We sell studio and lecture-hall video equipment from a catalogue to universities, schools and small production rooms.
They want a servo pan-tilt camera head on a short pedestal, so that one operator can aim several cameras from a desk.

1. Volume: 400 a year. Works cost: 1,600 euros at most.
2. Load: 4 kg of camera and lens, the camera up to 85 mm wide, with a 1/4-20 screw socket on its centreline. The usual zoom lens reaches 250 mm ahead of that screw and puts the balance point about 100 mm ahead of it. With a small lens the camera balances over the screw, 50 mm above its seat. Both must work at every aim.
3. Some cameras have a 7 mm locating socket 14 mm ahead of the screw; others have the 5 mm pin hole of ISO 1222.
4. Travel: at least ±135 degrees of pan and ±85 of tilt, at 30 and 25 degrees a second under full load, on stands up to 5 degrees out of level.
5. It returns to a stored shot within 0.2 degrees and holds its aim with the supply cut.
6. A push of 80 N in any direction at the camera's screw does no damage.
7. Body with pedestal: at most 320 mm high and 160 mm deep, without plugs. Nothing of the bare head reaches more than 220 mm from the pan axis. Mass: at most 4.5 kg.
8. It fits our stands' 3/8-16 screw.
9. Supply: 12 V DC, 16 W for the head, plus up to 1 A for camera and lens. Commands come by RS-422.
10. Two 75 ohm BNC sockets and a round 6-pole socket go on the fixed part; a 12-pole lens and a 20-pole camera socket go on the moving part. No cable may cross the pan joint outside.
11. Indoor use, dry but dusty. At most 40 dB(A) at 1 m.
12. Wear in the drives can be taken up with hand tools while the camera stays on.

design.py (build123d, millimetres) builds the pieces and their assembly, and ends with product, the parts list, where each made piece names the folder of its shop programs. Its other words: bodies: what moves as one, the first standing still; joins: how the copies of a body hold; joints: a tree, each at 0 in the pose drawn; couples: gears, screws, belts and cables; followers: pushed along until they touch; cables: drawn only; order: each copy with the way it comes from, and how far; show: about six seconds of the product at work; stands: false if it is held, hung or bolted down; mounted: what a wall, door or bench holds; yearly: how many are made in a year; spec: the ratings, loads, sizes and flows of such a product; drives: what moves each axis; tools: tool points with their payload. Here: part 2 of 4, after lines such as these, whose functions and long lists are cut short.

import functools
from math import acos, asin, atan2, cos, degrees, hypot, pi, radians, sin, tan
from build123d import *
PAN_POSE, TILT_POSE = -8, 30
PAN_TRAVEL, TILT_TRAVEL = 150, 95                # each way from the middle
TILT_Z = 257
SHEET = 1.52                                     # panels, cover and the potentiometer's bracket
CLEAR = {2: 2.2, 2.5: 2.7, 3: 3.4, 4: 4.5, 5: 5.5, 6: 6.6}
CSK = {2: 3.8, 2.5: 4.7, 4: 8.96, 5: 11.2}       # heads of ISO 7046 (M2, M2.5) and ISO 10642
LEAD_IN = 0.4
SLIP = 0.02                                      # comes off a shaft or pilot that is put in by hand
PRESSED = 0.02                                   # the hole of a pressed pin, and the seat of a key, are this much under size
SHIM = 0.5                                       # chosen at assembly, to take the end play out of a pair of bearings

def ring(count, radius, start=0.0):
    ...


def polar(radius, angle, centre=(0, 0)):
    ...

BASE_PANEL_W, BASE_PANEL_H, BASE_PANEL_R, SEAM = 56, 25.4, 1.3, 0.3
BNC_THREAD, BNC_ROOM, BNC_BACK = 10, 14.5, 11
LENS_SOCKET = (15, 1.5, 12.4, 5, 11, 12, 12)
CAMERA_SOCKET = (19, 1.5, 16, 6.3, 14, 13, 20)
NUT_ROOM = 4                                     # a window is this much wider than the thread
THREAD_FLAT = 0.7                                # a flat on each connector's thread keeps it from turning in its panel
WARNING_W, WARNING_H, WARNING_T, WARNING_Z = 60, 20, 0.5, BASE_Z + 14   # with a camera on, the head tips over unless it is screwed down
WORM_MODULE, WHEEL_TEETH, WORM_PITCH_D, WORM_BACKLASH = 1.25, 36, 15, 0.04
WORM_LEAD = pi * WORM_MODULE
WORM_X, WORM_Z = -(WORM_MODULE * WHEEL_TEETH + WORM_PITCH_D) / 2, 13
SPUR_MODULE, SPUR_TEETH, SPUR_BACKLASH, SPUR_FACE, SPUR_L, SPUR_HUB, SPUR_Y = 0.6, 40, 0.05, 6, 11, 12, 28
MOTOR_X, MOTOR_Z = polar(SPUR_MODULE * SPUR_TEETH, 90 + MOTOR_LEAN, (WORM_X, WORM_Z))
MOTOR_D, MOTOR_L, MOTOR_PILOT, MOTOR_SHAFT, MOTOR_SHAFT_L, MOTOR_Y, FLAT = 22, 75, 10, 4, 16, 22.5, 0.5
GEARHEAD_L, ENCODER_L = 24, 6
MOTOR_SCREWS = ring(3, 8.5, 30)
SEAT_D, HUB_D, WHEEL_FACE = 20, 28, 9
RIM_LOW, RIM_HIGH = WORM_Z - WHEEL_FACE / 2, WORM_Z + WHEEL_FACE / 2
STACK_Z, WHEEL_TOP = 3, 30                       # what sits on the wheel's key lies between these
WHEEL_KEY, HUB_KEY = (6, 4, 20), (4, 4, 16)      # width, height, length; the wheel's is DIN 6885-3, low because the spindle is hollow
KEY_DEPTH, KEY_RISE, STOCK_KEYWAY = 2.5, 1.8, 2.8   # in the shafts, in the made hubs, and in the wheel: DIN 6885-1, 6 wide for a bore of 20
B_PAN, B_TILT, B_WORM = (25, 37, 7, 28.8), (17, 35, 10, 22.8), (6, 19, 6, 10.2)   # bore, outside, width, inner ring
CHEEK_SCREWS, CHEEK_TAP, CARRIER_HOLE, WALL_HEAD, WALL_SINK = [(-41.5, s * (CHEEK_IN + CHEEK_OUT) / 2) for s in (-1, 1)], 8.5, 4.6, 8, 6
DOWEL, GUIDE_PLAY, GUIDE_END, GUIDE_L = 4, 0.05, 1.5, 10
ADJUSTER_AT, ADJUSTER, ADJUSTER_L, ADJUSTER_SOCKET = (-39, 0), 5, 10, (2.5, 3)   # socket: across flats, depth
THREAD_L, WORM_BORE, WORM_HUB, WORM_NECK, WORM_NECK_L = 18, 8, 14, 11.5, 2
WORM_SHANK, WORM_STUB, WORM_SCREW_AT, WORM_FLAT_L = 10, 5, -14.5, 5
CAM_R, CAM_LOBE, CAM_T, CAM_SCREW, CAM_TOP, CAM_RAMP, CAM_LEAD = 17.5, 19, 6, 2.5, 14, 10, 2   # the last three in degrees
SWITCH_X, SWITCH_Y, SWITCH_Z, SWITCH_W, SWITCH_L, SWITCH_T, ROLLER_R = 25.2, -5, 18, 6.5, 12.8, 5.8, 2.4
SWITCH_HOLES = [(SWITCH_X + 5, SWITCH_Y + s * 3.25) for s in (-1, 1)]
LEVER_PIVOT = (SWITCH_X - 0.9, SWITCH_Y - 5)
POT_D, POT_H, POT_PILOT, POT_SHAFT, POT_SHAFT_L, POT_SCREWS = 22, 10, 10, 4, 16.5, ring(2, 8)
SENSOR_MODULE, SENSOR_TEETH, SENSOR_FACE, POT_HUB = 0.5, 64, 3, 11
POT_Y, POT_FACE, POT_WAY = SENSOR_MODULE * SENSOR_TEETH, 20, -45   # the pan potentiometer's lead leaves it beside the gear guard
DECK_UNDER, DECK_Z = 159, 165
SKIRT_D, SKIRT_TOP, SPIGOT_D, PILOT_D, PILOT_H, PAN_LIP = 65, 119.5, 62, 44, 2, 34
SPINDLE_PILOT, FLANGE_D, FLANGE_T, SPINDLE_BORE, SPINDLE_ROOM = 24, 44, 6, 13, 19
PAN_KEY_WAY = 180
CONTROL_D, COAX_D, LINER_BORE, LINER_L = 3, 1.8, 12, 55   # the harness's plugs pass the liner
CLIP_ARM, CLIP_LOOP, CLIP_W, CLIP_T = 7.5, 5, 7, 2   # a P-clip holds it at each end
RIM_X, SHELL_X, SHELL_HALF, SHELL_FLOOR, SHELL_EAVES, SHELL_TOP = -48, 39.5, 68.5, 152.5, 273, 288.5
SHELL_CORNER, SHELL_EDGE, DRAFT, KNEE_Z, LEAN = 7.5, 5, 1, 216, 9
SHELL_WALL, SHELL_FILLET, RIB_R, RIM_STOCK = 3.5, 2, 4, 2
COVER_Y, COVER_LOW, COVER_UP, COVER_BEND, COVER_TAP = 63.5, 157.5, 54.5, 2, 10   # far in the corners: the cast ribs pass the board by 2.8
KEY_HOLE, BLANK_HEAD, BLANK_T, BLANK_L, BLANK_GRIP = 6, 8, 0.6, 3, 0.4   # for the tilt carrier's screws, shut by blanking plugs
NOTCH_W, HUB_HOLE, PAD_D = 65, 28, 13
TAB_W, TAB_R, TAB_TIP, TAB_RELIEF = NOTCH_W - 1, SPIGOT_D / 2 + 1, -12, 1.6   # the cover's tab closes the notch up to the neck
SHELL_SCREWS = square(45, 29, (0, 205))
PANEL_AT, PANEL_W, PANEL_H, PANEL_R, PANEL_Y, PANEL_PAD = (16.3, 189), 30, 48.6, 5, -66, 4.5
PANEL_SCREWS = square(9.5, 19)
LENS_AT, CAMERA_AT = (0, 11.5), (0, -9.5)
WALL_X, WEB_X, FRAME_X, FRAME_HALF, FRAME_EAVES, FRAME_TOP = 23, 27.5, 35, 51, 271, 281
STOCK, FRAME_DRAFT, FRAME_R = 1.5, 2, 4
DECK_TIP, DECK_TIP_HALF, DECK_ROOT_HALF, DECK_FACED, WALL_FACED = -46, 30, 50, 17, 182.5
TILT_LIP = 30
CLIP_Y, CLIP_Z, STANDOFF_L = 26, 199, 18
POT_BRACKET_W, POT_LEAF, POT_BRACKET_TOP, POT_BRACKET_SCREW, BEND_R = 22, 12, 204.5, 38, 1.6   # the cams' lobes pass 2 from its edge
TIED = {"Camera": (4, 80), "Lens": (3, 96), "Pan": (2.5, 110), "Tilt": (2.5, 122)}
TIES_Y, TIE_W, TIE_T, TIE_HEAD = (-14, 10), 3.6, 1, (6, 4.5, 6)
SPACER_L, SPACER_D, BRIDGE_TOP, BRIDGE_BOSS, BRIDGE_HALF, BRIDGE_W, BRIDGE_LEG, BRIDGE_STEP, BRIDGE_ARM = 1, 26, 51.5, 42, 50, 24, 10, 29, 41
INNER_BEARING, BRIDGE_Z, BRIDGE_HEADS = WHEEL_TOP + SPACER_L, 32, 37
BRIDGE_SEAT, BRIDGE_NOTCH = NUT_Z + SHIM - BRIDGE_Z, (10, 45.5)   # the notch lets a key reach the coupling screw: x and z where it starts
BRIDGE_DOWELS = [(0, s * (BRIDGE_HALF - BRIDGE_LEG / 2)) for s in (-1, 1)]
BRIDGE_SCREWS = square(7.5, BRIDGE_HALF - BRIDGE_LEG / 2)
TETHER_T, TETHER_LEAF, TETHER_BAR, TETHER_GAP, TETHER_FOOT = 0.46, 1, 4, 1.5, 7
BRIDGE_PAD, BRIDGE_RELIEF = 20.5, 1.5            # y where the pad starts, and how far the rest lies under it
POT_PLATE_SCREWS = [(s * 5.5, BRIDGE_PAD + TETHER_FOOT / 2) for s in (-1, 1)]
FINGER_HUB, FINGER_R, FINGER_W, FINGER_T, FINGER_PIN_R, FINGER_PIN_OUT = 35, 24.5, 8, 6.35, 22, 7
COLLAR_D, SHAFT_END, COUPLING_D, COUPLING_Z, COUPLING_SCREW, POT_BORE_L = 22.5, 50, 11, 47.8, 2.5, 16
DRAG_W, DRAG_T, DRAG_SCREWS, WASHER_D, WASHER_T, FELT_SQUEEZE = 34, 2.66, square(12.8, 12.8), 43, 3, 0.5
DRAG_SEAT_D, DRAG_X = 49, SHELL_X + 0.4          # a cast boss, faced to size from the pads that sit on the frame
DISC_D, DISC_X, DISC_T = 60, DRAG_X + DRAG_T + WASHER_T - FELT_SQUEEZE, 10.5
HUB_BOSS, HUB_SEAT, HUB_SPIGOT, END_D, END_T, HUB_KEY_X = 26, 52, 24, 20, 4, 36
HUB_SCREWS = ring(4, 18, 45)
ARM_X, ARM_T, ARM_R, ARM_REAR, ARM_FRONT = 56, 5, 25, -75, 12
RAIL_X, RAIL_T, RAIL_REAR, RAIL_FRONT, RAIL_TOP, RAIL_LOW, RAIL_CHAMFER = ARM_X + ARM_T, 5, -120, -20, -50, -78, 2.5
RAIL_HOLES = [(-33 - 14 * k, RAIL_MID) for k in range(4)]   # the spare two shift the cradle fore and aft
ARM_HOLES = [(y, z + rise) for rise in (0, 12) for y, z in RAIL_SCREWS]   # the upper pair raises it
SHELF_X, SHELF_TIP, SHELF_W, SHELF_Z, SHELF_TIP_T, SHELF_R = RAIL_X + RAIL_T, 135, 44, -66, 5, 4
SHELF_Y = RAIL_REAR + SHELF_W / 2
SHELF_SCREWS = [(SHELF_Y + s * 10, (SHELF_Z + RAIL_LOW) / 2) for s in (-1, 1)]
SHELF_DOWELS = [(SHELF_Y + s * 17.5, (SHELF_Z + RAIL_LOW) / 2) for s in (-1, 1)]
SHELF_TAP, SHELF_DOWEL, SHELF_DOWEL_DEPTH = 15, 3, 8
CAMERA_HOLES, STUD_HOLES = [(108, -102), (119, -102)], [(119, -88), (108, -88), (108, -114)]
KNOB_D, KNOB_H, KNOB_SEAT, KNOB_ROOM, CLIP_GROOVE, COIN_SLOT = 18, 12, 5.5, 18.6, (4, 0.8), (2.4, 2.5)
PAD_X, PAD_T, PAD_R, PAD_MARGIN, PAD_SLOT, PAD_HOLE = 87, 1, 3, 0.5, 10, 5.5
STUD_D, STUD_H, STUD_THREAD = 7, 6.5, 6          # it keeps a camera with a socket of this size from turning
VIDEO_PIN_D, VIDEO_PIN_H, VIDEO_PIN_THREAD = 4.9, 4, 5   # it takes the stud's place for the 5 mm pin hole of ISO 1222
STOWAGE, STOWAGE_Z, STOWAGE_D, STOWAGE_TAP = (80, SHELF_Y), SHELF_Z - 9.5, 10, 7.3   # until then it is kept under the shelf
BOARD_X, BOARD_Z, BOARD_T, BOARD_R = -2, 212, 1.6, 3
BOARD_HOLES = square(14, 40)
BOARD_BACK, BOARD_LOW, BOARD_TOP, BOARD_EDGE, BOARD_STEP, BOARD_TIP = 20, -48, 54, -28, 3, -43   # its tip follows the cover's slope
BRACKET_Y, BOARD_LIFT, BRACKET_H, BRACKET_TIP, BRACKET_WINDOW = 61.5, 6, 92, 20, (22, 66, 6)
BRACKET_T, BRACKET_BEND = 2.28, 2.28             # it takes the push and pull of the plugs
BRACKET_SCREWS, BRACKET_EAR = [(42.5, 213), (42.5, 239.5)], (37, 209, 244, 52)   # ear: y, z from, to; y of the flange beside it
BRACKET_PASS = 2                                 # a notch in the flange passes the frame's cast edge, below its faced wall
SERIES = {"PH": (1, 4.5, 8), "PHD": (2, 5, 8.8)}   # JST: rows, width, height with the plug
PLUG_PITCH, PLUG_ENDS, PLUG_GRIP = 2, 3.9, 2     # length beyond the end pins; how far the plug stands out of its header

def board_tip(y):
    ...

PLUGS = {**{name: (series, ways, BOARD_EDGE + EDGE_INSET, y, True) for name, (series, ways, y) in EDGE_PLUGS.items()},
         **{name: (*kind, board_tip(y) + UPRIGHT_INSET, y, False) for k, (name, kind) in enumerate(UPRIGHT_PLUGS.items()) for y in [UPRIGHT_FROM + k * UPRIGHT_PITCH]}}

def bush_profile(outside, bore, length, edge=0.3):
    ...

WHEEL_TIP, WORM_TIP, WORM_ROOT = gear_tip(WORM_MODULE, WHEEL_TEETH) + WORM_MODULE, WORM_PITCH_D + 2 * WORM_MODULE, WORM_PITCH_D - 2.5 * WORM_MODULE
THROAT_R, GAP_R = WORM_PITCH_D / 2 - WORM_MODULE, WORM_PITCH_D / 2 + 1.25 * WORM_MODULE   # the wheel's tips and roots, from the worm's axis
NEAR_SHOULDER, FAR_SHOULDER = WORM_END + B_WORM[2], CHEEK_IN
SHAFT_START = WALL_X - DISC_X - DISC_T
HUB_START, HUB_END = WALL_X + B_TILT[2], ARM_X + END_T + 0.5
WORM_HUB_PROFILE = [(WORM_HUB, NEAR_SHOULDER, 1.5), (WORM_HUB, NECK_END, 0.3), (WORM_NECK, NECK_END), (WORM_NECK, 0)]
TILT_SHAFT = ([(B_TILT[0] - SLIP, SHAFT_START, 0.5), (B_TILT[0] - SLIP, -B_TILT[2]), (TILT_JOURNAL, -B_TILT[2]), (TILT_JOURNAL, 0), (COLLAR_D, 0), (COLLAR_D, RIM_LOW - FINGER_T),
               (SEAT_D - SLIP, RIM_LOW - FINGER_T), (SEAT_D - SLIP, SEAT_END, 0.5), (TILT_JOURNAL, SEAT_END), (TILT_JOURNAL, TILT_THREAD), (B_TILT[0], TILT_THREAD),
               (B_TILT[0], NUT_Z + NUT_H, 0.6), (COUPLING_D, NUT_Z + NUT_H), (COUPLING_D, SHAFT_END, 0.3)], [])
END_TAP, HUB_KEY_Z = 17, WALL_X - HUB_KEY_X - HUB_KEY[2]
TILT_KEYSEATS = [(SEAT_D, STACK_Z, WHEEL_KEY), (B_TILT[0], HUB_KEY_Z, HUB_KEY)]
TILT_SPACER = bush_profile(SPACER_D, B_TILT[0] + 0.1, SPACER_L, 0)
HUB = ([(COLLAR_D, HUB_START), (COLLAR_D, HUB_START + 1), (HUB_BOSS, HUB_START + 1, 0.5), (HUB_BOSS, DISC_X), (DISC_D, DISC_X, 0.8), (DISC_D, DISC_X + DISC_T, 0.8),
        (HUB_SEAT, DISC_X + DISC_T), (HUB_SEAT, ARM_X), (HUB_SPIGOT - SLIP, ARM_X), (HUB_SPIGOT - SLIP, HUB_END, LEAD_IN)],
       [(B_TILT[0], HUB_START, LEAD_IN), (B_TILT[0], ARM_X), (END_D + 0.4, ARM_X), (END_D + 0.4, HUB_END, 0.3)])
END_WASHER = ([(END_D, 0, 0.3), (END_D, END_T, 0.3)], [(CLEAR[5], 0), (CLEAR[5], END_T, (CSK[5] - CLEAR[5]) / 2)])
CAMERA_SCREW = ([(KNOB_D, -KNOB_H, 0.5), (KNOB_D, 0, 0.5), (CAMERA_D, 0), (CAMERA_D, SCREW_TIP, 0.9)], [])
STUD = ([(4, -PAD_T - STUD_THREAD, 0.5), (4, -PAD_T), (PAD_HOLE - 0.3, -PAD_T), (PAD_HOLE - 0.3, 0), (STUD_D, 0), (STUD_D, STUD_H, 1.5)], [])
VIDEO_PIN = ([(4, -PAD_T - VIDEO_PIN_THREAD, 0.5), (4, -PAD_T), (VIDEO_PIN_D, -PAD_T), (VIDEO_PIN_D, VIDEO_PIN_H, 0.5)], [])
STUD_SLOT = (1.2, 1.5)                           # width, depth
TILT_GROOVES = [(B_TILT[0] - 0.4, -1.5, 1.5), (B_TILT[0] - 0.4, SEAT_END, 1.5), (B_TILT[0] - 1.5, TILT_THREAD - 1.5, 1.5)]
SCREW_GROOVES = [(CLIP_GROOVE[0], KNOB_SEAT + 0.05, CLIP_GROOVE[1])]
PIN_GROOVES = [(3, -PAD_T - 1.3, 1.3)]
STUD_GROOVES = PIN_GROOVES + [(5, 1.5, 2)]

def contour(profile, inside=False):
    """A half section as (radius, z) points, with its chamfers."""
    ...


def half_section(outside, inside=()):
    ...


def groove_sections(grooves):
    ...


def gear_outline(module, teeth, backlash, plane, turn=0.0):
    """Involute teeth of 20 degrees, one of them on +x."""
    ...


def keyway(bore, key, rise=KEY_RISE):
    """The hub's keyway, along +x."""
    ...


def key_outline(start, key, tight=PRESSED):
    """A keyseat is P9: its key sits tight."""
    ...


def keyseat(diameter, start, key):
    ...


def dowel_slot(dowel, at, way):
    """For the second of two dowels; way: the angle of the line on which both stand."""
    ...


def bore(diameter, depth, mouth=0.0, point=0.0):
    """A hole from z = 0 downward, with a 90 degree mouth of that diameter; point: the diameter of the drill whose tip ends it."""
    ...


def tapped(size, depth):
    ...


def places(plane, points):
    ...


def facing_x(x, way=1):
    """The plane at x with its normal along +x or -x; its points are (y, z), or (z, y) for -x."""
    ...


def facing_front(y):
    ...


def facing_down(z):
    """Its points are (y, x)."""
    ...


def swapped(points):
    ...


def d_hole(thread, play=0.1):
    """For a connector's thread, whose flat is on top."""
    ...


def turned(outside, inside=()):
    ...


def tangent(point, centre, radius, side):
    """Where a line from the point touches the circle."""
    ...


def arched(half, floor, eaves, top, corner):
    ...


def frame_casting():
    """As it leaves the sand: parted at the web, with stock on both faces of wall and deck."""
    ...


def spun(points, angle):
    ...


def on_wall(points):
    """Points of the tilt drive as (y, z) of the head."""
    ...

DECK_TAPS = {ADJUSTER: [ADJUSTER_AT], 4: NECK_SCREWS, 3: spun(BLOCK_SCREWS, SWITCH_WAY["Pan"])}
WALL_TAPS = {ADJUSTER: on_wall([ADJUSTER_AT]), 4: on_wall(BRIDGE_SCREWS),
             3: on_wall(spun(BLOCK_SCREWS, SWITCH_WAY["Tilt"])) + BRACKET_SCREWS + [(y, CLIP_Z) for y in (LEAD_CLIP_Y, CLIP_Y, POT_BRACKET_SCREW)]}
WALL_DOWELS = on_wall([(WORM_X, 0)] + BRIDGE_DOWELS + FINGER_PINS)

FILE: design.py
def make_frame():
    wall, under = facing_x(WALL_X, -1), facing_down(DECK_UNDER)
    far, low, high = 200, Align.MIN, Align.MAX
    with BuildPart() as frame:
        add(frame_casting())
        for at, align in (((FRAME_X, 0, TILT_Z - 20), (low, Align.CENTER, Align.CENTER)), ((0, 0, DECK_UNDER), (Align.CENTER, Align.CENTER, high)),
                          ((DECK_FACED, 0, DECK_Z), (high, Align.CENTER, low)), ((WALL_X, 0, WALL_FACED), (high, Align.CENTER, low))):
            with Locations(at):
                Box(far, far, far, align=align, mode=Mode.SUBTRACT)
        with Locations(under):
            add(bore(PILOT_D, PILOT_H, PILOT_D + 2 * LEAD_IN), mode=Mode.SUBTRACT)
            Hole(PAN_LIP / 2, 10)
        for size, points in DECK_TAPS.items():
            with Locations(*places(under, swapped(points))):
                add(bore(size, 11), mode=Mode.SUBTRACT)
        with Locations(*places(under, [(0, WORM_X)])):
            add(bore(DOWEL - PRESSED, 10), mode=Mode.SUBTRACT)
        with Locations(*places(under, swapped(CHEEK_SCREWS))):
            Hole(CARRIER_HOLE / 2, DECK_Z - DECK_UNDER)
        with Locations(*places(wall, [(TILT_Z, 0)])):
            add(bore(B_TILT[1], B_TILT[2], B_TILT[1] + 2 * LEAD_IN), mode=Mode.SUBTRACT)
            Hole(TILT_LIP / 2, 15)
        for size, points in WALL_TAPS.items():
            with Locations(*places(wall, swapped(points))):
                add(bore(size, 15), mode=Mode.SUBTRACT)
        with Locations(*places(wall, swapped(WALL_DOWELS))):
            add(bore(DOWEL - PRESSED, 15, DOWEL + 2 * LEAD_IN), mode=Mode.SUBTRACT)
        with Locations(*places(facing_x(FRAME_X), SHELL_SCREWS)):
            add(bore(4, 15), mode=Mode.SUBTRACT)
        with Locations(*places(facing_x(FRAME_X), on_wall(CHEEK_SCREWS))):
            CounterBoreHole(CARRIER_HOLE / 2, WALL_HEAD / 2, WALL_SINK, FRAME_X - WALL_X)
    return frame.part


def angle_section(long, short, thick=SHEET, radius=BEND_R):
    """A bent sheet from its outer corner: one leg along -x, the other along +y."""
    with BuildSketch() as section:
        Polygon((0, 0), (0, short), (-thick, short), (-thick, thick), (-long, thick), (-long, 0), align=None)
        fillet(section.vertices().sort_by_distance((0, 0, 0))[0], radius + thick)
        fillet(section.vertices().sort_by_distance((-thick, thick, 0))[0], radius)
    return section.sketch


POT_LEAF_Z = DECK_Z + POT_FACE - SHEET
POT_SEAT_HOLES = spun(POT_SCREWS, POT_WAY)
POT_BRACKET_HOLES = [(y - POT_Y, CLIP_Z - POT_LEAF_Z) for y in (CLIP_Y, POT_BRACKET_SCREW)]


def make_pot_bracket():
    """Its origin is on the potentiometer's axis, under the leaf."""
    with BuildPart() as bracket:
        extrude(Plane.XZ * Pos(WALL_X, 0) * angle_section(WALL_X + POT_LEAF, POT_BRACKET_TOP - POT_LEAF_Z), POT_BRACKET_W / 2, both=True)
        fillet(bracket.edges().filter_by(Axis.Z).group_by(Axis.X)[0], POT_BRACKET_W / 2 - 0.5)
        fillet(bracket.edges().filter_by(Axis.X).group_by(Axis.Z)[-1], 3)
        Hole(POT_PILOT / 2 + 0.1, SHEET)
        with Locations(*places(facing_down(0), swapped(POT_SEAT_HOLES))):
            CounterSinkHole(CLEAR[2] / 2, CSK[2] / 2, SHEET, 90)
        with Locations(*places(facing_x(WALL_X), POT_BRACKET_HOLES)):
            Hole(CLEAR[3] / 2, SHEET)
    return bracket.part


STANDOFF_HOLE = 4.2


def make_board_bracket():
    """Its origin is midway between the board's screws; the web lies in z = 0 and the flange rises from it."""
    corner, (ear, low, high, plain) = WALL_X - BOARD_X, BRACKET_EAR
    with BuildSketch(facing_x(corner)) as flange:
        Rectangle(BRACKET_H, BRACKET_Y - plain, align=(Align.CENTER, Align.MIN))
        with Locations(((low + high) / 2 - BOARD_Z, 0)):
            Rectangle(high - low, BRACKET_Y - ear, align=(Align.CENTER, Align.MIN))
        fillet(flange.vertices().filter_by(lambda v: v.Y > 1), 2)
        with Locations((WALL_FACED + BRACKET_PASS - BOARD_Z, BRACKET_Y - FRAME_HALF - BRACKET_PASS)):
            RectangleRounded(BRACKET_H, BRACKET_H, BRACKET_PASS, align=(Align.MAX, Align.MIN), mode=Mode.SUBTRACT)
    with BuildPart() as bracket:
        extrude(Plane.XZ * Pos(corner, 0) * angle_section(corner + BRACKET_TIP, BRACKET_Y - ear, BRACKET_T, BRACKET_BEND), BRACKET_H / 2, both=True)
        extrude(flange.sketch, -BRACKET_H, mode=Mode.INTERSECT)
        fillet(bracket.edges().filter_by(Axis.Z).group_by(Axis.X)[0], BOARD_R)
        with BuildSketch():
            RectangleRounded(*BRACKET_WINDOW)
            with Locations(*BOARD_HOLES):
                Circle(STANDOFF_HOLE / 2)
        extrude(amount=BRACKET_T, mode=Mode.SUBTRACT)
        with Locations(*places(facing_x(corner), [(z - BOARD_Z, BRACKET_Y - y) for y, z in BRACKET_SCREWS])):
            Hole(CLEAR[3] / 2, BRACKET_T)
    return bracket.part


def board_outline():
    with BuildSketch() as outline:
        Polygon((BOARD_EDGE, BOARD_LOW), (BOARD_BACK, BOARD_LOW), (BOARD_BACK, BOARD_TOP), (board_tip(BOARD_TOP), BOARD_TOP), (BOARD_TIP, BOARD_STEP), (BOARD_EDGE, BOARD_STEP), align=None)
        fillet(outline.vertices(), BOARD_R / 2)
    return outline.sketch


def make_control_board():
    with BuildPart() as board:
        with BuildSketch():
            add(board_outline())
            with Locations(*BOARD_HOLES):
                Circle(1.6, mode=Mode.SUBTRACT)
        extrude(amount=BOARD_T)
    return board.part


# ---------------------------------------------------------------- tilt joint
def make_tilt_shaft():
    """A set screw in its inner end bears on the flat of the potentiometer's shaft: the middle of the track is the level shelf."""
    with BuildPart() as shaft:
        revolve(half_section(*TILT_SHAFT), Axis.Z)
        revolve(groove_sections(TILT_GROOVES), Axis.Z, mode=Mode.SUBTRACT)
        for diameter, start, key in TILT_KEYSEATS:
            extrude(keyseat(diameter, start, key), key[1], mode=Mode.SUBTRACT)
        with Locations(facing_down(SHAFT_START)):
            add(tapped(5, END_TAP), mode=Mode.SUBTRACT)
        with Locations((0, 0, SHAFT_END)):
            add(bore(POT_SHAFT, POT_BORE_L, POT_SHAFT + 0.6, POT_SHAFT), mode=Mode.SUBTRACT)
        with Locations(*places(facing_x(COUPLING_D / 2), [(0, COUPLING_Z)])):
            add(bore(COUPLING_SCREW, COUPLING_D / 2), mode=Mode.SUBTRACT)
    return shaft.part


def make_stop_finger():
    with BuildPart() as finger:
        with BuildSketch() as outline:
            Circle(FINGER_HUB / 2)
            Rectangle(FINGER_R, FINGER_W, align=(Align.MIN, Align.CENTER))
            fillet(outline.vertices().filter_by(lambda v: v.X > 0), 1.5)
            Circle(SEAT_D / 2 + 0.05, mode=Mode.SUBTRACT)
            Rectangle(SEAT_D / 2 + KEY_RISE, WHEEL_KEY[0] + 0.1, align=(Align.MIN, Align.CENTER), mode=Mode.SUBTRACT)
        extrude(amount=FINGER_T)
    return finger.part


def make_tilt_spacer():
    with BuildPart() as spacer:
        revolve(half_section(*TILT_SPACER), Axis.Z)
    return spacer.part


BRIDGE_DOWEL_DEPTH, BRIDGE_TAP, BRIDGE_SINK = 10, 8, 7.5
BRIDGE_SLOT = (DOWEL, BRIDGE_DOWELS[1], 90)


def bridge_outline():
    with BuildSketch() as outline:
        RectangleRounded(BRIDGE_W, 2 * BRIDGE_HALF, 2)
        Circle(BRIDGE_BOSS / 2)
        fillet(outline.vertices().filter_by(lambda v: abs(abs(v.X) - BRIDGE_W / 2) < 0.01 and abs(v.Y) < BRIDGE_BOSS / 2), 9)
    return outline.sketch


def make_bearing_bridge():
    with BuildPart() as bridge:
        extrude(bridge_outline(), BRIDGE_TOP)
        Box(2 * BRIDGE_BOSS, 2 * (BRIDGE_HALF - BRIDGE_LEG), 2 * BRIDGE_Z, mode=Mode.SUBTRACT)
        with Locations(*[(0, s * (BRIDGE_STEP + BRIDGE_HALF / 2), BRIDGE_TOP) for s in (-1, 1)]):
            Box(BRIDGE_BOSS, BRIDGE_HALF, 2 * (BRIDGE_TOP - BRIDGE_ARM), mode=Mode.SUBTRACT)
        with Locations((0, BRIDGE_PAD, BRIDGE_TOP)):
            Box(2 * BRIDGE_BOSS, 2 * BRIDGE_HALF, BRIDGE_RELIEF, align=(Align.CENTER, Align.MAX, Align.MAX), mode=Mode.SUBTRACT)
        with Locations((BRIDGE_NOTCH[0], 0, BRIDGE_NOTCH[1])):
            Box(BRIDGE_BOSS, 2 * BRIDGE_HALF, BRIDGE_TOP, align=(Align.MIN, Align.CENTER, Align.MIN), mode=Mode.SUBTRACT)
        with Locations(facing_down(BRIDGE_Z)):
            add(bore(B_TILT[1], BRIDGE_SEAT, B_TILT[1] + 2 * LEAD_IN), mode=Mode.SUBTRACT)
            Hole(TILT_LIP / 2, BRIDGE_TOP)
        with Locations(*places(facing_down(0), swapped(BRIDGE_DOWELS[:1]))):
            add(bore(DOWEL, BRIDGE_DOWEL_DEPTH, DOWEL + 2 * LEAD_IN, DOWEL), mode=Mode.SUBTRACT)
        extrude(dowel_slot(*BRIDGE_SLOT), BRIDGE_DOWEL_DEPTH, mode=Mode.SUBTRACT)
        chamfer(bridge.faces().sort_by_distance((*BRIDGE_DOWELS[1], -1))[0].inner_wires()[0].edges(), LEAD_IN)
        with Locations(*places(Plane.XY.offset(BRIDGE_ARM), BRIDGE_SCREWS)):
            CounterBoreHole(CLEAR[4] / 2, BRIDGE_SINK / 2, BRIDGE_ARM - BRIDGE_HEADS)
        with Locations(*places(Plane.XY.offset(BRIDGE_TOP), POT_PLATE_SCREWS)):
            add(tapped(3, BRIDGE_TAP), mode=Mode.SUBTRACT)
    return bridge.part


def make_pot_plate():
    """Two pairs of leaves at right angles, with an L between them: the potentiometer can't turn, but follows the shaft by 0.05 for under 1 N."""
    half = POT_D / 2
    near = half + TETHER_GAP                     # what passes the potentiometer's seat keeps this far from its axis
    side, bar = near + TETHER_LEAF, near + TETHER_BAR
    left, right, low = -side - TETHER_GAP - TETHER_LEAF, bar + TETHER_GAP + TETHER_LEAF, -side - TETHER_GAP - TETHER_BAR
    seat = [(-side, half, -half, half), (-side, TETHER_BAR - side, -side, side)]      # x from, to, y from, to
    short_leaves = [(-side, bar, near, side), (-side, bar, -side, -near)]
    angle = [(near, bar, low, side), (left, right, low, low + TETHER_BAR)]
    long_leaves = [(x, x + TETHER_LEAF, low, BRIDGE_PAD) for x in (left, right - TETHER_LEAF)]
    foot = [(left, right, BRIDGE_PAD, BRIDGE_PAD + TETHER_FOOT)]
    with BuildPart() as plate:
        with BuildSketch() as outline:
            for x0, x1, y0, y1 in seat + short_leaves + angle + long_leaves + foot:
                with Locations((x0, y0)):
                    Rectangle(x1 - x0, y1 - y0, align=Align.MIN)
            fillet(outline.vertices(), 0.5)
            Circle(POT_PILOT / 2 + 0.1, mode=Mode.SUBTRACT)
            for points, size in ((POT_PLATE_SCREWS, 3), (swapped(POT_SCREWS), 2)):
                with Locations(*points):
                    Circle(CLEAR[size] / 2, mode=Mode.SUBTRACT)
        extrude(amount=TETHER_T)
    return plate.part


# ---------------------------------------------------------------- shell, cover and panel
SLOPE = Plane((RIM_X, 0, KNEE_Z), x_dir=(sin(radians(LEAN)), 0, cos(radians(LEAN))), z_dir=(-cos(radians(LEAN)), 0, sin(radians(LEAN))))   # its points are (up, y)
COVER_LOW_HOLES, COVER_UP_HOLES = [(COVER_LOW, s * COVER_Y) for s in (-1, 1)], [(COVER_UP, s * COVER_Y) for s in (-1, 1)]
MOUTH_X = RIM_X - RIM_STOCK
PANEL_HOLES = [(PANEL_AT[0] + x, PANEL_AT[1] + z) for x, z in PANEL_SCREWS]
SHELL_WINDOWS = [((PANEL_AT[0] + at[0], PANEL_AT[1] + at[1]), kind[4] + NUT_ROOM) for at, kind in ((LENS_AT, LENS_SOCKET), (CAMERA_AT, CAMERA_SOCKET))]
DRAG_HOLES = [(y, TILT_Z + z) for y, z in DRAG_SCREWS]
KEY_HOLES = on_wall(CHEEK_SCREWS + [ADJUSTER_AT])


def shell_outline(inset=0.0):
    return arched(SHELL_HALF - inset, SHELL_FLOOR + inset, SHELL_EAVES - 0.65 * inset, SHELL_TOP - inset, SHELL_CORNER - inset)


@functools.cache
def shell_skin():
    with BuildPart() as skin:
        extrude(facing_x(MOUTH_X) * shell_outline(), SHELL_X - MOUTH_X, taper=DRAFT)
        fillet(skin.faces().sort_by(Axis.X)[-1].edges(), SHELL_EDGE)
        with BuildSketch(facing_x(SHELL_X)):
            with Locations((0, TILT_Z)):
                Circle(DRAG_SEAT_D / 2)
        extrude(amount=RIM_STOCK, taper=10)
    return skin.part


@functools.cache
def shell_room():
    """The inside as the core forms it: a rib in each corner for the cover's screws, a pad behind the panel, four pads for the frame."""
    inner, back = SHELL_HALF - SHELL_WALL, SHELL_X - SHELL_WALL
    rib_y, rib_low, rib_high = COVER_Y - RIB_R, COVER_LOW + RIB_R, KNEE_Z + COVER_UP - RIB_R - 1.5
    with BuildSketch(facing_x(MOUTH_X)) as mouth:
        add(shell_outline(SHELL_WALL))
        with Locations(*[(s * (rib_y + 15), z) for s in (-1, 1) for z in (rib_low - 15, rib_high + 15)]):
            RectangleRounded(30, 30, 1, mode=Mode.SUBTRACT)
        fillet(mouth.vertices().filter_by(lambda v: abs(v.X) > inner - 0.01 or v.Y < SHELL_FLOOR + SHELL_WALL + 0.01 or v.Y > SHELL_EAVES - 1), 4)
    with BuildPart() as room:
        extrude(amount=back - MOUTH_X, to_extrude=mouth.sketch, taper=DRAFT)
        with BuildSketch(Plane.XY.offset(SHELL_FLOOR)):
            start, face = PANEL_AT[0] - PANEL_W / 2, PANEL_Y + PANEL_PAD
            Polygon((start - 10, -SHELL_HALF), (back + 1, -SHELL_HALF), (back + 1, face + 0.6), (start, face), align=None)
        extrude(amount=PANEL_AT[1] + PANEL_H / 2 + 2 - SHELL_FLOOR, mode=Mode.SUBTRACT)
        fillet(room.faces().sort_by(Axis.X)[-1].edges(), SHELL_FILLET)
        with BuildSketch(facing_x(back)):
            with Locations(*SHELL_SCREWS):
                Circle(PAD_D / 2)
        extrude(amount=FRAME_X - STOCK - back, taper=10, mode=Mode.SUBTRACT)
    return room.part


def notch_outline():
    with BuildSketch() as notch:
        SlotCenterPoint((RIM_X, 0), (0, 0), NOTCH_W)
    return notch.sketch


def panel_outline(gap=0.0):
    with BuildSketch() as outline:
        RectangleRounded(PANEL_W + 2 * gap, PANEL_H + 2 * gap, PANEL_R + gap)
    return outline.sketch


def make_shell():
    rim, seat, side, drag_seat = facing_x(RIM_X, -1), facing_front(PANEL_Y), facing_x(SHELL_X), facing_x(DRAG_X)
    with BuildPart() as shell:
        add(shell_skin())
        add(shell_room(), mode=Mode.SUBTRACT)
        split(bisect_by=rim, keep=Keep.BOTTOM)
        split(bisect_by=SLOPE, keep=Keep.BOTTOM)
        split(bisect_by=drag_seat, keep=Keep.BOTTOM)
        with Locations(*places(rim, COVER_LOW_HOLES), *places(SLOPE, COVER_UP_HOLES)):
            add(tapped(2.5, COVER_TAP), mode=Mode.SUBTRACT)
        with BuildSketch(facing_x(FRAME_X)):
            with Locations(*SHELL_SCREWS):
                Circle(PAD_D / 2 + 1)
        extrude(amount=-2 * STOCK, mode=Mode.SUBTRACT)
        extrude(Plane.XY.offset(SHELL_FLOOR - 1) * notch_outline(), DECK_UNDER - SHELL_FLOOR + 1, mode=Mode.SUBTRACT)   # for the neck
        extrude(seat * Pos(*PANEL_AT) * panel_outline(SEAM), 5, mode=Mode.SUBTRACT)
        for at, window in SHELL_WINDOWS:
            with Locations(*places(seat, [at])):
                add(bore(window, 8), mode=Mode.SUBTRACT)
        with Locations(*places(seat, PANEL_HOLES)):
            add(bore(2.5, 7), mode=Mode.SUBTRACT)
        with Locations(*places(drag_seat, [(0, TILT_Z)])):
            Hole(HUB_HOLE / 2, 6)
        with Locations(*places(drag_seat, DRAG_HOLES)):
            Hole(1.25, 6)
        with Locations(*places(side, KEY_HOLES)):
            Hole(KEY_HOLE / 2, 6)
        with Locations(*places(side, SHELL_SCREWS)):
            CounterSinkHole(CLEAR[4] / 2, CSK[4] / 2, 6, 90)
    return shell.part


COVER_SETBACK = COVER_BEND * tan(radians(LEAN / 2))
TAB_Z = SHELL_FLOOR + SHEET + COVER_BEND         # where the tab's bend starts
COVER_ARCH = [(z - KNEE_Z) / cos(radians(LEAN)) - 0.3 for z in (SHELL_EAVES, SHELL_TOP)]   # eaves and top, up the slope


def make_side_cover():
    rim = facing_x(RIM_X)
    slope = Plane(SLOPE.origin, x_dir=(0, 1, 0), z_dir=-SLOPE.z_dir)
    with BuildSketch() as lower:
        add(shell_outline())
        split(bisect_by=Plane.XZ.offset(COVER_SETBACK - KNEE_Z))
        with Locations((0, TAB_Z)):
            Rectangle(TAB_W + 2 * TAB_RELIEF, TAB_Z, align=(Align.CENTER, Align.MAX), mode=Mode.SUBTRACT)
    with BuildSketch(Plane.XY.offset(TAB_Z)) as root:
        with Locations((RIM_X, 0)):
            Rectangle(SHEET, TAB_W, align=(Align.MAX, Align.CENTER))
    with BuildSketch(Plane.XY.offset(SHELL_FLOOR)) as tab:
        with Locations((TAB_TIP, 0)):
            Rectangle(TAB_TIP - RIM_X - COVER_BEND, TAB_W, align=(Align.MAX, Align.CENTER))
        Circle(TAB_R, mode=Mode.SUBTRACT)
    with BuildSketch() as upper:
        add(arched(SHELL_HALF, -20, *COVER_ARCH, SHELL_CORNER))
        split(bisect_by=Plane.XZ.offset(-COVER_SETBACK), keep=Keep.BOTTOM)
    with BuildPart() as cover:
        extrude(rim * lower.sketch, SHEET, dir=(-1, 0, 0))
        revolve(cover.faces().sort_by(Axis.Z)[-1], Axis((RIM_X + COVER_BEND, 0, KNEE_Z - COVER_SETBACK), (0, 1, 0)), LEAN)
        extrude(slope * upper.sketch, SHEET, dir=SLOPE.z_dir)
        revolve(root.sketch, Axis((RIM_X + COVER_BEND, 0, TAB_Z), (0, -1, 0)), 90)
        extrude(tab.sketch, SHEET)
        with Locations(*places(facing_x(RIM_X - SHEET, -1), COVER_LOW_HOLES), *places(SLOPE.offset(SHEET), COVER_UP_HOLES)):
            CounterSinkHole(CLEAR[2.5] / 2, CSK[2.5] / 2, SHEET + 0.1, 90)
    return cover.part


def make_housing_panel():
    with BuildPart() as panel:
        with BuildSketch():
            add(panel_outline())
            for at, kind in ((LENS_AT, LENS_SOCKET), (CAMERA_AT, CAMERA_SOCKET)):
                with Locations(at):
                    add(d_hole(kind[4]), mode=Mode.SUBTRACT)
        extrude(amount=SHEET)
        with Locations(*places(Plane.XY.offset(SHEET), PANEL_SCREWS)):
            CounterSinkHole(CLEAR[2.5] / 2, CSK[2.5] / 2, counter_sink_angle=90)
    return panel.part


# ---------------------------------------------------------------- hub and cradle
def make_drag_plate():
    with BuildPart() as plate:
        with BuildSketch():
            RectangleRounded(DRAG_W, DRAG_W, 1)
            Circle(HUB_BOSS / 2 + 0.5, mode=Mode.SUBTRACT)
        extrude(amount=DRAG_T)
        with Locations(*places(Plane.XY.offset(DRAG_T), DRAG_SCREWS)):
            CounterSinkHole(CLEAR[2.5] / 2, CSK[2.5] / 2, counter_sink_angle=90)
    return plate.part


def make_drag_washer():
    """Felt, squeezed by a sixth against the drag plate: it keeps dust out, and drags with about 0.2 N m."""
    with BuildPart() as washer:
        with BuildSketch():
            Circle(WASHER_D / 2)
            Circle(HUB_BOSS / 2 + 0.2, mode=Mode.SUBTRACT)
        extrude(amount=WASHER_T)
    return washer.part


def make_hub():
    with BuildPart() as hub:
        revolve(half_section(*HUB), Axis.Z)
        extrude(Plane.XY.offset(HUB_START) * keyway(B_TILT[0], HUB_KEY), HUB_END - HUB_START, mode=Mode.SUBTRACT)
        with Locations(*places(Plane.XY.offset(ARM_X), HUB_SCREWS)):
            add(bore(4, ARM_X - DISC_X), mode=Mode.SUBTRACT)
    return hub.part


def make_end_washer():
    with BuildPart() as washer:
        revolve(half_section(*END_WASHER), Axis.Z)
    return washer.part


def arm_outline():
    rear, front = (ARM_REAR, RAIL_TOP), (ARM_FRONT, RAIL_LOW)
    a, b = tangent(rear, (0, 0), ARM_R, -1), tangent(front, (0, 0), ARM_R, 1)
    with BuildSketch() as outline:
        with BuildLine():
            Polyline(a, rear, (ARM_REAR, RAIL_LOW), front, b)
            ThreePointArc(b, (0, ARM_R), a)
        make_face()
        fillet(outline.vertices().filter_by(lambda v: v.Y < RAIL_TOP + 1), 2)
    return outline.sketch


def make_arm():
    with BuildPart() as arm:
        extrude(arm_outline(), ARM_T, dir=(0, 0, 1))
        with Locations(facing_down(0)):
            add(bore(HUB_SPIGOT, ARM_T, HUB_SPIGOT + 2 * LEAD_IN), mode=Mode.SUBTRACT)
        with Locations(*places(Plane.XY.offset(ARM_T), HUB_SCREWS), *places(facing_down(0), swapped(ARM_HOLES))):
            CounterSinkHole(CLEAR[4] / 2, CSK[4] / 2, ARM_T, 90)
    return arm.part


RAIL_SLOT = (SHELF_DOWEL, SHELF_DOWELS[1], 0)


def rail_outline():
    with BuildSketch() as outline:
        with Locations((RAIL_REAR, RAIL_LOW)):
            Rectangle(RAIL_FRONT - RAIL_REAR, RAIL_TOP - RAIL_LOW, align=Align.MIN)
        chamfer(outline.vertices().sort_by_distance((RAIL_REAR, RAIL_TOP, 0))[0], RAIL_CHAMFER)
    return outline.sketch


def make_rail():
    with BuildPart() as rail:
        extrude(rail_outline(), RAIL_T)
        with Locations(*RAIL_HOLES):
            Hole(2, RAIL_T)
        with Locations(SHELF_DOWELS[0]):
            Hole(SHELF_DOWEL / 2, RAIL_T)
        extrude(dowel_slot(*RAIL_SLOT), RAIL_T, mode=Mode.SUBTRACT)
        with Locations(*places(facing_down(0), swapped(SHELF_SCREWS))):
            CounterSinkHole(CLEAR[4] / 2, CSK[4] / 2, RAIL_T, 90)
    return rail.part


def shelf_outline():
    with BuildSketch() as outline:
        with Locations((SHELF_X, SHELF_Y)):
            Rectangle(SHELF_TIP - SHELF_X, SHELF_W, align=(Align.MIN, Align.CENTER))
        fillet(outline.vertices().group_by(Axis.X)[-1], SHELF_R)
    return outline.sketch


def make_shelf():
    root, top = facing_x(SHELF_X, -1), Plane.XY.offset(SHELF_Z)
    with BuildPart() as shelf:
        extrude(top * shelf_outline(), RAIL_LOW - SHELF_Z)
        with BuildSketch(Plane.XZ):
            Polygon((SHELF_X, RAIL_LOW), (SHELF_TIP, RAIL_LOW), (SHELF_TIP, SHELF_Z - SHELF_TIP_T), align=None)
        extrude(amount=-RAIL_REAR, both=True, mode=Mode.SUBTRACT)
        with Locations(*places(top, CAMERA_HOLES)):
            Hole(CLEAR[6] / 2, SHELF_Z - RAIL_LOW)
        with Locations(*places(top, STUD_HOLES)):
            Hole(2, SHELF_Z - RAIL_LOW)
        with BuildSketch(Plane.XY.offset(SHELF_Z - KNOB_SEAT)):
            with Locations(*CAMERA_HOLES):
                Circle(KNOB_ROOM / 2)
        extrude(amount=-KNOB_H, mode=Mode.SUBTRACT)   # level seats for the knob
        with Locations(*places(facing_down(STOWAGE_Z), swapped([STOWAGE]))):
            Cylinder(STOWAGE_D / 2, KNOB_H, align=(Align.CENTER, Align.CENTER, Align.MIN), mode=Mode.SUBTRACT)
            add(tapped(4, STOWAGE_TAP), mode=Mode.SUBTRACT)
        with Locations(*places(root, swapped(SHELF_SCREWS))):
            add(tapped(4, SHELF_TAP), mode=Mode.SUBTRACT)
        with Locations(*places(root, swapped(SHELF_DOWELS))):
            add(bore(SHELF_DOWEL - PRESSED, SHELF_DOWEL_DEPTH, point=SHELF_DOWEL - PRESSED), mode=Mode.SUBTRACT)
    return shelf.part


def make_camera_pad():
    (x0, y), (x1, _) = CAMERA_HOLES
    with BuildPart() as pad:
        with BuildSketch():
            with Locations((PAD_X, SHELF_Y)):
                RectangleRounded(SHELF_TIP - PAD_MARGIN - PAD_X, SHELF_W - 2 * PAD_MARGIN, PAD_R, align=(Align.MIN, Align.CENTER))
            with Locations(((x0 + x1) / 2, y)):
                SlotCenterToCenter(x1 - x0, PAD_SLOT, mode=Mode.SUBTRACT)
            with Locations(*STUD_HOLES):
                Circle(PAD_HOLE / 2, mode=Mode.SUBTRACT)
        extrude(amount=PAD_T)
    return pad.part

def make_camera_screw():
    with BuildPart() as screw:
        revolve(half_section(*CAMERA_SCREW), Axis.Z)
        revolve(groove_sections(SCREW_GROOVES), Axis.Z, mode=Mode.SUBTRACT)
        with Locations((0, 0, -KNOB_H)):
            Box(2 * KNOB_D, COIN_SLOT[0], 2 * COIN_SLOT[1], mode=Mode.SUBTRACT)
    return screw.part


def make_locating_stud():
    with BuildPart() as stud:
        revolve(half_section(*STUD), Axis.Z)
        revolve(groove_sections(STUD_GROOVES), Axis.Z, mode=Mode.SUBTRACT)
        with Locations((0, 0, STUD_H)):
            Box(2 * STUD_D, STUD_SLOT[0], 2 * STUD_SLOT[1], mode=Mode.SUBTRACT)
    return stud.part


def make_video_pin():
    with BuildPart() as pin:
        revolve(half_section(*VIDEO_PIN), Axis.Z)
        revolve(groove_sections(PIN_GROOVES), Axis.Z, mode=Mode.SUBTRACT)
        with Locations((0, 0, VIDEO_PIN_H)):
            Box(2 * VIDEO_PIN_D, STUD_SLOT[0], 2 * STUD_SLOT[1], mode=Mode.SUBTRACT)
    return pin.part


# ---------------------------------------------------------------- bought parts
@functools.cache
def make_screw(kind, d, length):
    """kind: "cap" (ISO 4762), "pan" (ISO 7045), "csk" (ISO 10642), "cross" (ISO 7046) or "set" (ISO 4026)."""
    shank = [(d, -length, 0.11 * d)]
    if kind == "cap":
        head = {2: 3.8, 2.5: 4.5, 3: 5.5, 4: 7}[d]
        rows = shank + [(d, 0), (head, 0), (head, d, 0.09 * d)]
    elif kind == "pan":
        head, high = {2: (4, 1.6), 3: (5.6, 2.4), 6: (12, 4.6)}[d]
        rows = shank + [(d, 0), (head, 0), (head, high, 0.54 * high)]
    elif kind == "set":
        rows = shank + [(d, 0)]
    else:
        rows = shank + [(d, (d - CSK[d]) / 2), (CSK[d], 0)]
    top = rows[-1][1]
    with BuildPart() as screw:
        if kind == "pan":
            revolve(half_section(rows[:-1] + [(head, high)]), Axis.Z)
            fillet(screw.edges().group_by(Axis.Z)[-1], 0.6 * high)
        else:
            revolve(half_section(rows), Axis.Z)
        with BuildSketch(Plane.XY.offset(top)):
            if kind in ("pan", "cross"):
                Rectangle(1.1 * d, 0.22 * d)
                Rectangle(0.22 * d, 1.1 * d)
            else:
                RegularPolygon(d * {"cap": 0.39, "csk": 0.31, "set": 0.25}[kind], 6, major_radius=False)
        extrude(amount=-0.42 * d, mode=Mode.SUBTRACT)
    return screw.part


@functools.cache
def make_dowel(d, length):
    return turned([(d, 0, d / 10), (d, length, d / 10)])


@functools.cache
def make_inner_ring(size):
    return turned([(size[3], 0), (size[3], size[2])], [(size[0], 0), (size[0], size[2])])


@functools.cache
def make_outer_ring(size):
    """With its two shields, which lie below its faces."""
    _, outside, wide, inner = size
    land = outside - 0.3 * (outside - inner)
    return turned([(outside, 0, 0.3), (outside, wide, 0.3)], [(land, 0), (land, 0.3), (inner + 0.5, 0.3), (inner + 0.5, wide - 0.3), (land, wide - 0.3), (land, wide)])


@functools.cache
def make_shim(seat, hole):
    return turned(*bush_profile(seat - 0.1, hole, SHIM, 0))


def make_locknut(thread, outside, high, face):
    """DIN 981 slotted nut; its narrow face is at z = 0."""
    with BuildPart() as nut:
        revolve(half_section([(face, 0), (outside, 1.5), (outside, high, 0.3)], [(thread, 0), (thread, high)]), Axis.Z)
        with PolarLocations(outside / 2, 4):
            Box(4, 4, 2 * high, mode=Mode.SUBTRACT)
    return nut.part


def make_key(size):
    with BuildPart() as key:
        extrude(Plane.YZ * key_outline(0, size, 0), size[1])
    return key.part


def make_worm():
    """Case-hardened, with ground flanks and bore; its hub is tapped for a set screw."""
    start, mouth = -3 * WORM_LEAD, WORM_TIP / 2 + 0.2
    narrow, wide = (WORM_LEAD / 4 + (r - WORM_PITCH_D / 2) * tan(radians(20)) for r in (WORM_ROOT / 2, mouth))
    with BuildPart() as groove:
        with BuildSketch(Plane.XZ):
            Polygon((WORM_ROOT / 2, -narrow), (mouth, -wide), (mouth, wide), (WORM_ROOT / 2, narrow), align=None)
        with BuildLine():
            Helix(WORM_LEAD, WORM_LEAD, WORM_PITCH_D / 2)
        sweep(is_frenet=True)
    with BuildPart() as worm:
        revolve(half_section([(WORM_TIP, s * THREAD_L / 2, 2) for s in (-1, 1)]), Axis.Z)
        for turn in range(6):
            with Locations((0, 0, start + turn * WORM_LEAD)):
                add(groove.part, mode=Mode.SUBTRACT)
        revolve(half_section(WORM_HUB_PROFILE), Axis.Z)
        revolve(half_section([(2 * r, z) for r, z in contour([(WORM_BORE, z, 0.3) for z in (NEAR_SHOULDER, THREAD_L / 2)], True)]), Axis.Z, mode=Mode.SUBTRACT)
        with Locations(*places(facing_x(WORM_HUB / 2), [(0, WORM_SCREW_AT)])):
            add(bore(3, WORM_HUB / 2), mode=Mode.SUBTRACT)
    return worm.part


def gap_edge(radius, level, side):
    """How many degrees a flank of the worm reaches from the middle of the wheel's gap, at this radius and height, as the two turn together."""
    widest = acos(min((-WORM_X - (GAP_R ** 2 - level ** 2) ** 0.5) / radius, 1))
    reaches = []
    for angle in (widest * k / 40 for k in range(-40, 41)):
        along, across = radius * sin(angle), -WORM_X - radius * cos(angle)
        half = WORM_LEAD / 4 + WORM_BACKLASH / 2 - (hypot(across, level) - WORM_PITCH_D / 2) * tan(radians(20))
        flank = side * half + WORM_LEAD * atan2(level, across) / (2 * pi)
        reaches.append(side * (angle - (along - flank) / (WORM_MODULE * WHEEL_TEETH / 2)))
    return side * degrees(max(reaches))


def wheel_section(level):
    """The teeth at this height above the worm's axis, one of them on +x."""
    root, tip, step = -WORM_X - (GAP_R ** 2 - level ** 2) ** 0.5, WHEEL_TIP / 2, 360 / WHEEL_TEETH
    radii = [root + (tip - root) * share for share in (0, 0.08, 0.25, 0.5, 0.75, 1)]
    flanks = [[(r, gap_edge(r, level, side) - side * step / 2) for r in radii] for side in (1, -1)]
    with BuildSketch(Plane.XY.offset(WORM_Z + level)) as outline:
        with BuildLine():
            for k in range(WHEEL_TEETH):
                rising, falling = ([polar(r, k * step + angle) for r, angle in flank] for flank in flanks)
                Spline(*rising)
                Line(rising[-1], falling[-1])
                Spline(*falling)
                Line(falling[0], polar(root, (k + 1) * step + flanks[0][0][1]))
        make_face()
    return outline.sketch


def make_worm_wheel():
    """A plain disc with the standard keyway, fitted as it is sold. Throated: its teeth wrap the worm and bear on it along lines."""
    with BuildPart() as wheel:
        loft([wheel_section(k * WHEEL_FACE / 4) for k in range(-2, 3)])
        with Locations((0, 0, WORM_Z)):
            Torus(-WORM_X, THROAT_R, mode=Mode.SUBTRACT)
        revolve(half_section([(2 * r, z) for r, z in contour([(SEAT_D, z, LEAD_IN) for z in (RIM_LOW, RIM_HIGH)], True)]), Axis.Z, mode=Mode.SUBTRACT)
        extrude(keyway(SEAT_D, WHEEL_KEY, STOCK_KEYWAY), WHEEL_TOP, mode=Mode.SUBTRACT)
    return wheel.part


def make_e_clip():
    with BuildPart() as clip:
        with BuildSketch():
            Circle(4.65)
            Circle(CLIP_GROOVE[0] / 2, mode=Mode.SUBTRACT)
            Polygon((0, 1.6), (-5, 2.4), (-5, -2.4), (0, -1.6), align=None, mode=Mode.SUBTRACT)
        extrude(amount=0.7)
    return clip.part


def make_gearmotor(outlet):
    """Gearhead, coreless motor and encoder; its face is z = 0."""
    with BuildPart() as motor:
        revolve(half_section([(MOTOR_D, -MOTOR_L, 0.8), (MOTOR_D, 0, 0.3), (MOTOR_PILOT - SLIP, 0), (MOTOR_PILOT - SLIP, 2, 0.3)]), Axis.Z)
        revolve(groove_sections([(MOTOR_D - 1, z, 0.6) for z in (ENCODER_L - MOTOR_L, -GEARHEAD_L)]), Axis.Z, mode=Mode.SUBTRACT)
        with Locations(*MOTOR_SCREWS):
            Hole(1, 4)
        with Locations((0, 0, 2)):
            Hole(MOTOR_SHAFT / 2 + 0.02, 10)
        with Locations(Rot(0, 0, outlet) * Pos(MOTOR_D / 2 - 1, 0, 3 - MOTOR_L)):
            Box(4, 6, 4)
    return motor.part


def flatted_shaft(d, start, end, flat_from):
    with BuildPart() as shaft:
        revolve(half_section([(d - 0.01, start), (d - 0.01, end, 0.3)]), Axis.Z)
        with Locations((d / 2 - FLAT, 0, flat_from)):
            Box(d, d, end, align=(Align.MIN, Align.CENTER, Align.MIN), mode=Mode.SUBTRACT)
    return shaft.part


def make_gearmotor_shaft():
    return flatted_shaft(MOTOR_SHAFT, -7.9, MOTOR_SHAFT_L, 4)


POT_TAIL, POT_ROTOR_Z = POT_D / 2 + 1.5, -5.8


def make_potentiometer():
    with BuildPart() as pot:
        revolve(half_section([(POT_D, -POT_H, 0.6), (POT_D, 0, 0.3), (POT_PILOT, 0), (POT_PILOT, 1.5, 0.3)]), Axis.Z)
        with Locations(*POT_SCREWS):
            Hole(1, 4.5)
        with Locations((0, 0, 1.5)):
            Hole(POT_SHAFT / 2 + 0.02, 8)
        with Locations((0, 0, POT_ROTOR_Z)):
            Cylinder(6.5, 1.1, mode=Mode.SUBTRACT)
        with Locations((2 - POT_TAIL, 0, -POT_H / 2 - 1)):
            Box(4, 8, 3)
    return pot.part


def make_potentiometer_shaft():
    with BuildPart() as shaft:
        add(flatted_shaft(POT_SHAFT, -6.4, POT_SHAFT_L, 2.2))
        with Locations((0, 0, POT_ROTOR_Z)):
            Cylinder(6, 1)
    return shaft.part


def make_pot_gear():
    """Two toothed halves that a spring inside winds against each other; the hub points to -z."""
    face = SENSOR_FACE
    with BuildPart() as gear:
        for low in (0.1 - face / 2, -face):
            extrude(gear_outline(SENSOR_MODULE, SENSOR_TEETH, SPUR_BACKLASH, Plane.XY.offset(low)), face / 2 - 0.1)
        Cylinder(POT_HUB / 2, face + 5.5, align=(Align.CENTER, Align.CENTER, Align.MAX))
        Hole(POT_SHAFT / 2)
        with Locations(*places(facing_x(POT_HUB / 2), [(0, -face - 2.8)])):
            add(bore(3, POT_HUB / 2), mode=Mode.SUBTRACT)
    return gear.part


def make_limit_switch():
    with BuildPart() as switch:
        with BuildSketch():
            with Locations((SWITCH_X, SWITCH_Y)):
                Rectangle(SWITCH_W, SWITCH_L, align=(Align.MIN, Align.CENTER))
            with Locations(*SWITCH_HOLES):
                Circle(1.05, mode=Mode.SUBTRACT)
        extrude(amount=SWITCH_T)
        with Locations(*[(*LEVER_PIVOT, z) for z in (0.45, SWITCH_T - 0.45)]):
            Box(2, 2.4, 0.9)
    return switch.part


def make_switch_lever():
    roller = (CAM_R + ROLLER_R, 0)
    with BuildPart() as lever:
        with BuildSketch(Plane.XY.offset(0.95)):
            SlotCenterPoint(((LEVER_PIVOT[0] + roller[0]) / 2, LEVER_PIVOT[1] / 2), roller, 0.5)
            with Locations(LEVER_PIVOT):
                Circle(0.8)
            with Locations(roller):
                Circle(ROLLER_R)
        extrude(amount=SWITCH_T - 1.9)
    return lever.part


def make_bore_liner():
    """Keeps the turning harness off the spindle's edges."""
    return turned(*bush_profile(SPINDLE_BORE - 0.04, LINER_BORE, LINER_L, 0))


def make_warning_plate():
    """Its print is not drawn."""
    with BuildPart() as plate:
        with BuildSketch():
            RectangleRounded(WARNING_W, WARNING_H, 2)
        extrude(amount=WARNING_T)
    return plate.part


def make_bnc_jack():
    with BuildPart() as jack:
        revolve(half_section([(3, -BNC_BACK), (3, -8), (7.5, -8), (7.5, 1.8), (9.6, 1.8), (9.6, 11.5, 0.2)]), Axis.Z)
        with Locations(Pos(0, 0, 8) * Rot(90, 0, 0)):
            Cylinder(1, 11)
        with Locations((0, 0, 11.5)):
            Hole(4.15, 7.5)
            Hole(2.4, 11.5)
    return jack.part


def panel_body(thread, outside, inside):
    """Its flange lies on z = 0, and its thread below has a flat."""
    with BuildPart() as body:
        revolve(half_section(outside, inside), Axis.Z)
        with Locations((0, thread / 2 - THREAD_FLAT, 0)):
            Box(thread, thread, -outside[0][1], align=(Align.CENTER, Align.MIN, Align.MAX), mode=Mode.SUBTRACT)
    return body.part


def make_bnc_collar():
    return panel_body(BNC_THREAD, [(BNC_THREAD, -7), (BNC_THREAD, 0), (12.7, 0), (12.7, 1.8, 0.5)], [(7.5, -7), (7.5, 1.8)])


def make_bnc_dielectric():
    return turned([(4.8, 0), (4.8, 11)], [(2, 0), (2, 11)])


@functools.cache
def make_panel_nut(thread):
    with BuildPart() as nut:
        with BuildSketch():
            RegularPolygon(thread / 2 + 1.2, 6, major_radius=False)
            Circle(thread / 2 + 1.7, mode=Mode.INTERSECT)
            Circle(thread / 2, mode=Mode.SUBTRACT)
        extrude(amount=-2.4)
    return nut.part


def make_connector_shell(kind):
    flange, step, barrel, out, thread, back, _ = kind
    return panel_body(thread, [(thread, -back), (thread, 0), (flange, 0), (flange, step, 0.5), (barrel, step), (barrel, out, 0.3)],
                      [(thread - 3, -back), (thread - 3, 0.5), (barrel - 1.4, 0.5), (barrel - 1.4, out)])


def make_connector_insert(kind):
    _, _, barrel, out, thread, back, contacts = kind
    inner = contacts // 3 * (contacts > 6)
    with BuildPart() as insert:
        revolve(half_section([(thread - 3, -back - 2), (thread - 3, 0.5), (barrel - 1.4, 0.5), (barrel - 1.4, out - 1.5)]), Axis.Z)
        with Locations(*places(Plane.XY.offset(out - 1.5), ring(contacts - inner, barrel * 0.29) + ring(inner, barrel * 0.13))):
            Hole(0.45, 2.5)
    return insert.part


def make_standoff():
    with BuildPart() as standoff:
        with BuildSketch():
            RegularPolygon(2.75, 6, major_radius=False)
        extrude(amount=STANDOFF_L)
        Cylinder(1.5, 6, align=(Align.CENTER, Align.CENTER, Align.MAX))
        with Locations((0, 0, STANDOFF_L)):
            Hole(1.5, 7)
    return standoff.part


def make_cable_clip(loop):
    """A nylon P-clip: its tab lies on z = 0, its loop on the +x side, round y."""
    with BuildPart() as clip:
        with BuildSketch(Plane.XZ):
            with Locations((-CLIP_W / 2, 0)):
                Rectangle(CLIP_ARM + CLIP_W / 2, CLIP_T, align=Align.MIN)
            with Locations((CLIP_ARM, (loop + CLIP_T) / 2)):
                Circle((loop + CLIP_T) / 2)
                Circle(loop / 2, mode=Mode.SUBTRACT)
        extrude(amount=CLIP_W / 2, both=True)
        Hole(1.6, CLIP_T)
    return clip.part


def on_motor(name):
    """Where a tied lead lies, from the pan motor's axis."""
    d, angle = TIED[name]
    return polar((MOTOR_D + d) / 2 + 0.1, angle)


def make_cable_tie():
    """As it lies round the pan motor and the leads, its end cut off."""
    rounds = [((0, 0), MOTOR_D / 2)] + [(on_motor(name), d / 2 + 0.1) for name, (d, _) in TIED.items()]
    with BuildSketch() as bundle:
        corners = []
        for (a, r), (b, q) in zip(rounds, rounds[1:] + rounds[:1]):
            with Locations(a):
                Circle(r)
            outward = degrees(atan2(b[1] - a[1], b[0] - a[0]) - acos((r - q) / hypot(b[0] - a[0], b[1] - a[1])))
            corners += [polar(r, outward, a), polar(q, outward, b)]
        Polygon(*corners, align=None)
    d, angle = TIED["Lens"]
    with BuildPart() as tie:
        with BuildSketch():
            offset(bundle.sketch, TIE_T)
        extrude(amount=TIE_W / 2, both=True)
        with Locations(Rot(0, 0, angle - 90) * Pos(0, MOTOR_D / 2 + d + TIE_T / 2)):
            Box(*TIE_HEAD, align=(Align.CENTER, Align.MIN, Align.CENTER))
        extrude(bundle.sketch, TIE_HEAD[2], both=True, mode=Mode.SUBTRACT)
    return tie.part


def make_blanking_plug():
    return turned([(KEY_HOLE + BLANK_GRIP, -BLANK_L, 0.6), (KEY_HOLE + BLANK_GRIP, 0), (BLANK_HEAD, 0), (BLANK_HEAD, BLANK_T, 0.3)])


def make_clinch_standoff():
    return turned([(STANDOFF_HOLE, 0), (STANDOFF_HOLE, BOARD_LIFT)], [(3, 0), (3, BOARD_LIFT)])


def plug_foot(series, lying):
    """Where a header's floor stands on the board; one that lies takes its plug from -x."""
    _, width, high = SERIES[series]
    return Plane(((high - PLUG_GRIP) / 2, 0, width / 2), x_dir=(0, 1, 0), z_dir=(-1, 0, 0)).location if lying else Location()


def make_plug(name):
    """A shrouded header with its keyed plug in it."""
    series, ways, _, _, lying = PLUGS[name]
    rows, width, high = SERIES[series]
    length, floor = PLUG_PITCH * (ways / rows - 1) + PLUG_ENDS, (Align.CENTER, Align.CENTER, Align.MIN)
    with BuildPart() as plug:
        with Locations(plug_foot(series, lying)):
            Box(length, width, high - PLUG_GRIP, align=floor)
            Box(length - 1, width - 1.2, high, align=floor)
            with Locations((0, -width / 2, 2)):
                Box(length - 3, 1.2, high, align=floor, mode=Mode.SUBTRACT)
    return plug.part


# ---------------------------------------------------------------- where things stand
HEAD = Rot(0, 0, PAN_POSE)
CRADLE = HEAD * Pos(0, 0, TILT_Z) * Rot(TILT_POSE, 0, 0)
DRIVE = {"Pan": HEAD * Pos(0, 0, DECK_Z), "Tilt": HEAD * Plane((WALL_X, 0, TILT_Z), x_dir=(0, 0, 1), z_dir=(-1, 0, 0)).location}
PAN, TILT = DRIVE.values()
RANGE = {"Pan": [-PAN_TRAVEL - PAN_POSE, PAN_TRAVEL - PAN_POSE], "Tilt": [-TILT_TRAVEL - TILT_POSE, TILT_TRAVEL - TILT_POSE]}
WHEEL_TURN = {"Pan": PAN_KEY_WAY - PAN_POSE, "Tilt": -TILT_POSE}
FLIP = Rot(180, 0, 0)


def along_worm(drive, x, z):
    return drive * Plane((x, 0, z), x_dir=(1, 0, 0), z_dir=(0, 1, 0)).location


def meshing(turn, way, teeth, near):
    """How a gear stands that meshes with its twin, which stands at turn; way leads from the twin to it."""
    step = 360 / teeth
    return near + (2 * way + 180 - turn + step / 2 - near) % step


WHEEL_AT = {axis: drive * Rot(0, 0, WHEEL_TURN[axis]) for axis, drive in DRIVE.items()}
WORM_AXIS = {axis: along_worm(drive, WORM_X, WORM_Z) for axis, drive in DRIVE.items()}
WORM_AT = {axis: WORM_AXIS[axis] * Rot(0, 0, WHEEL_TEETH * WHEEL_TURN[axis]) for axis in DRIVE}
MOTOR_AT = {axis: along_worm(drive, MOTOR_X, MOTOR_Z) * Pos(0, 0, MOTOR_Y) for axis, drive in DRIVE.items()}
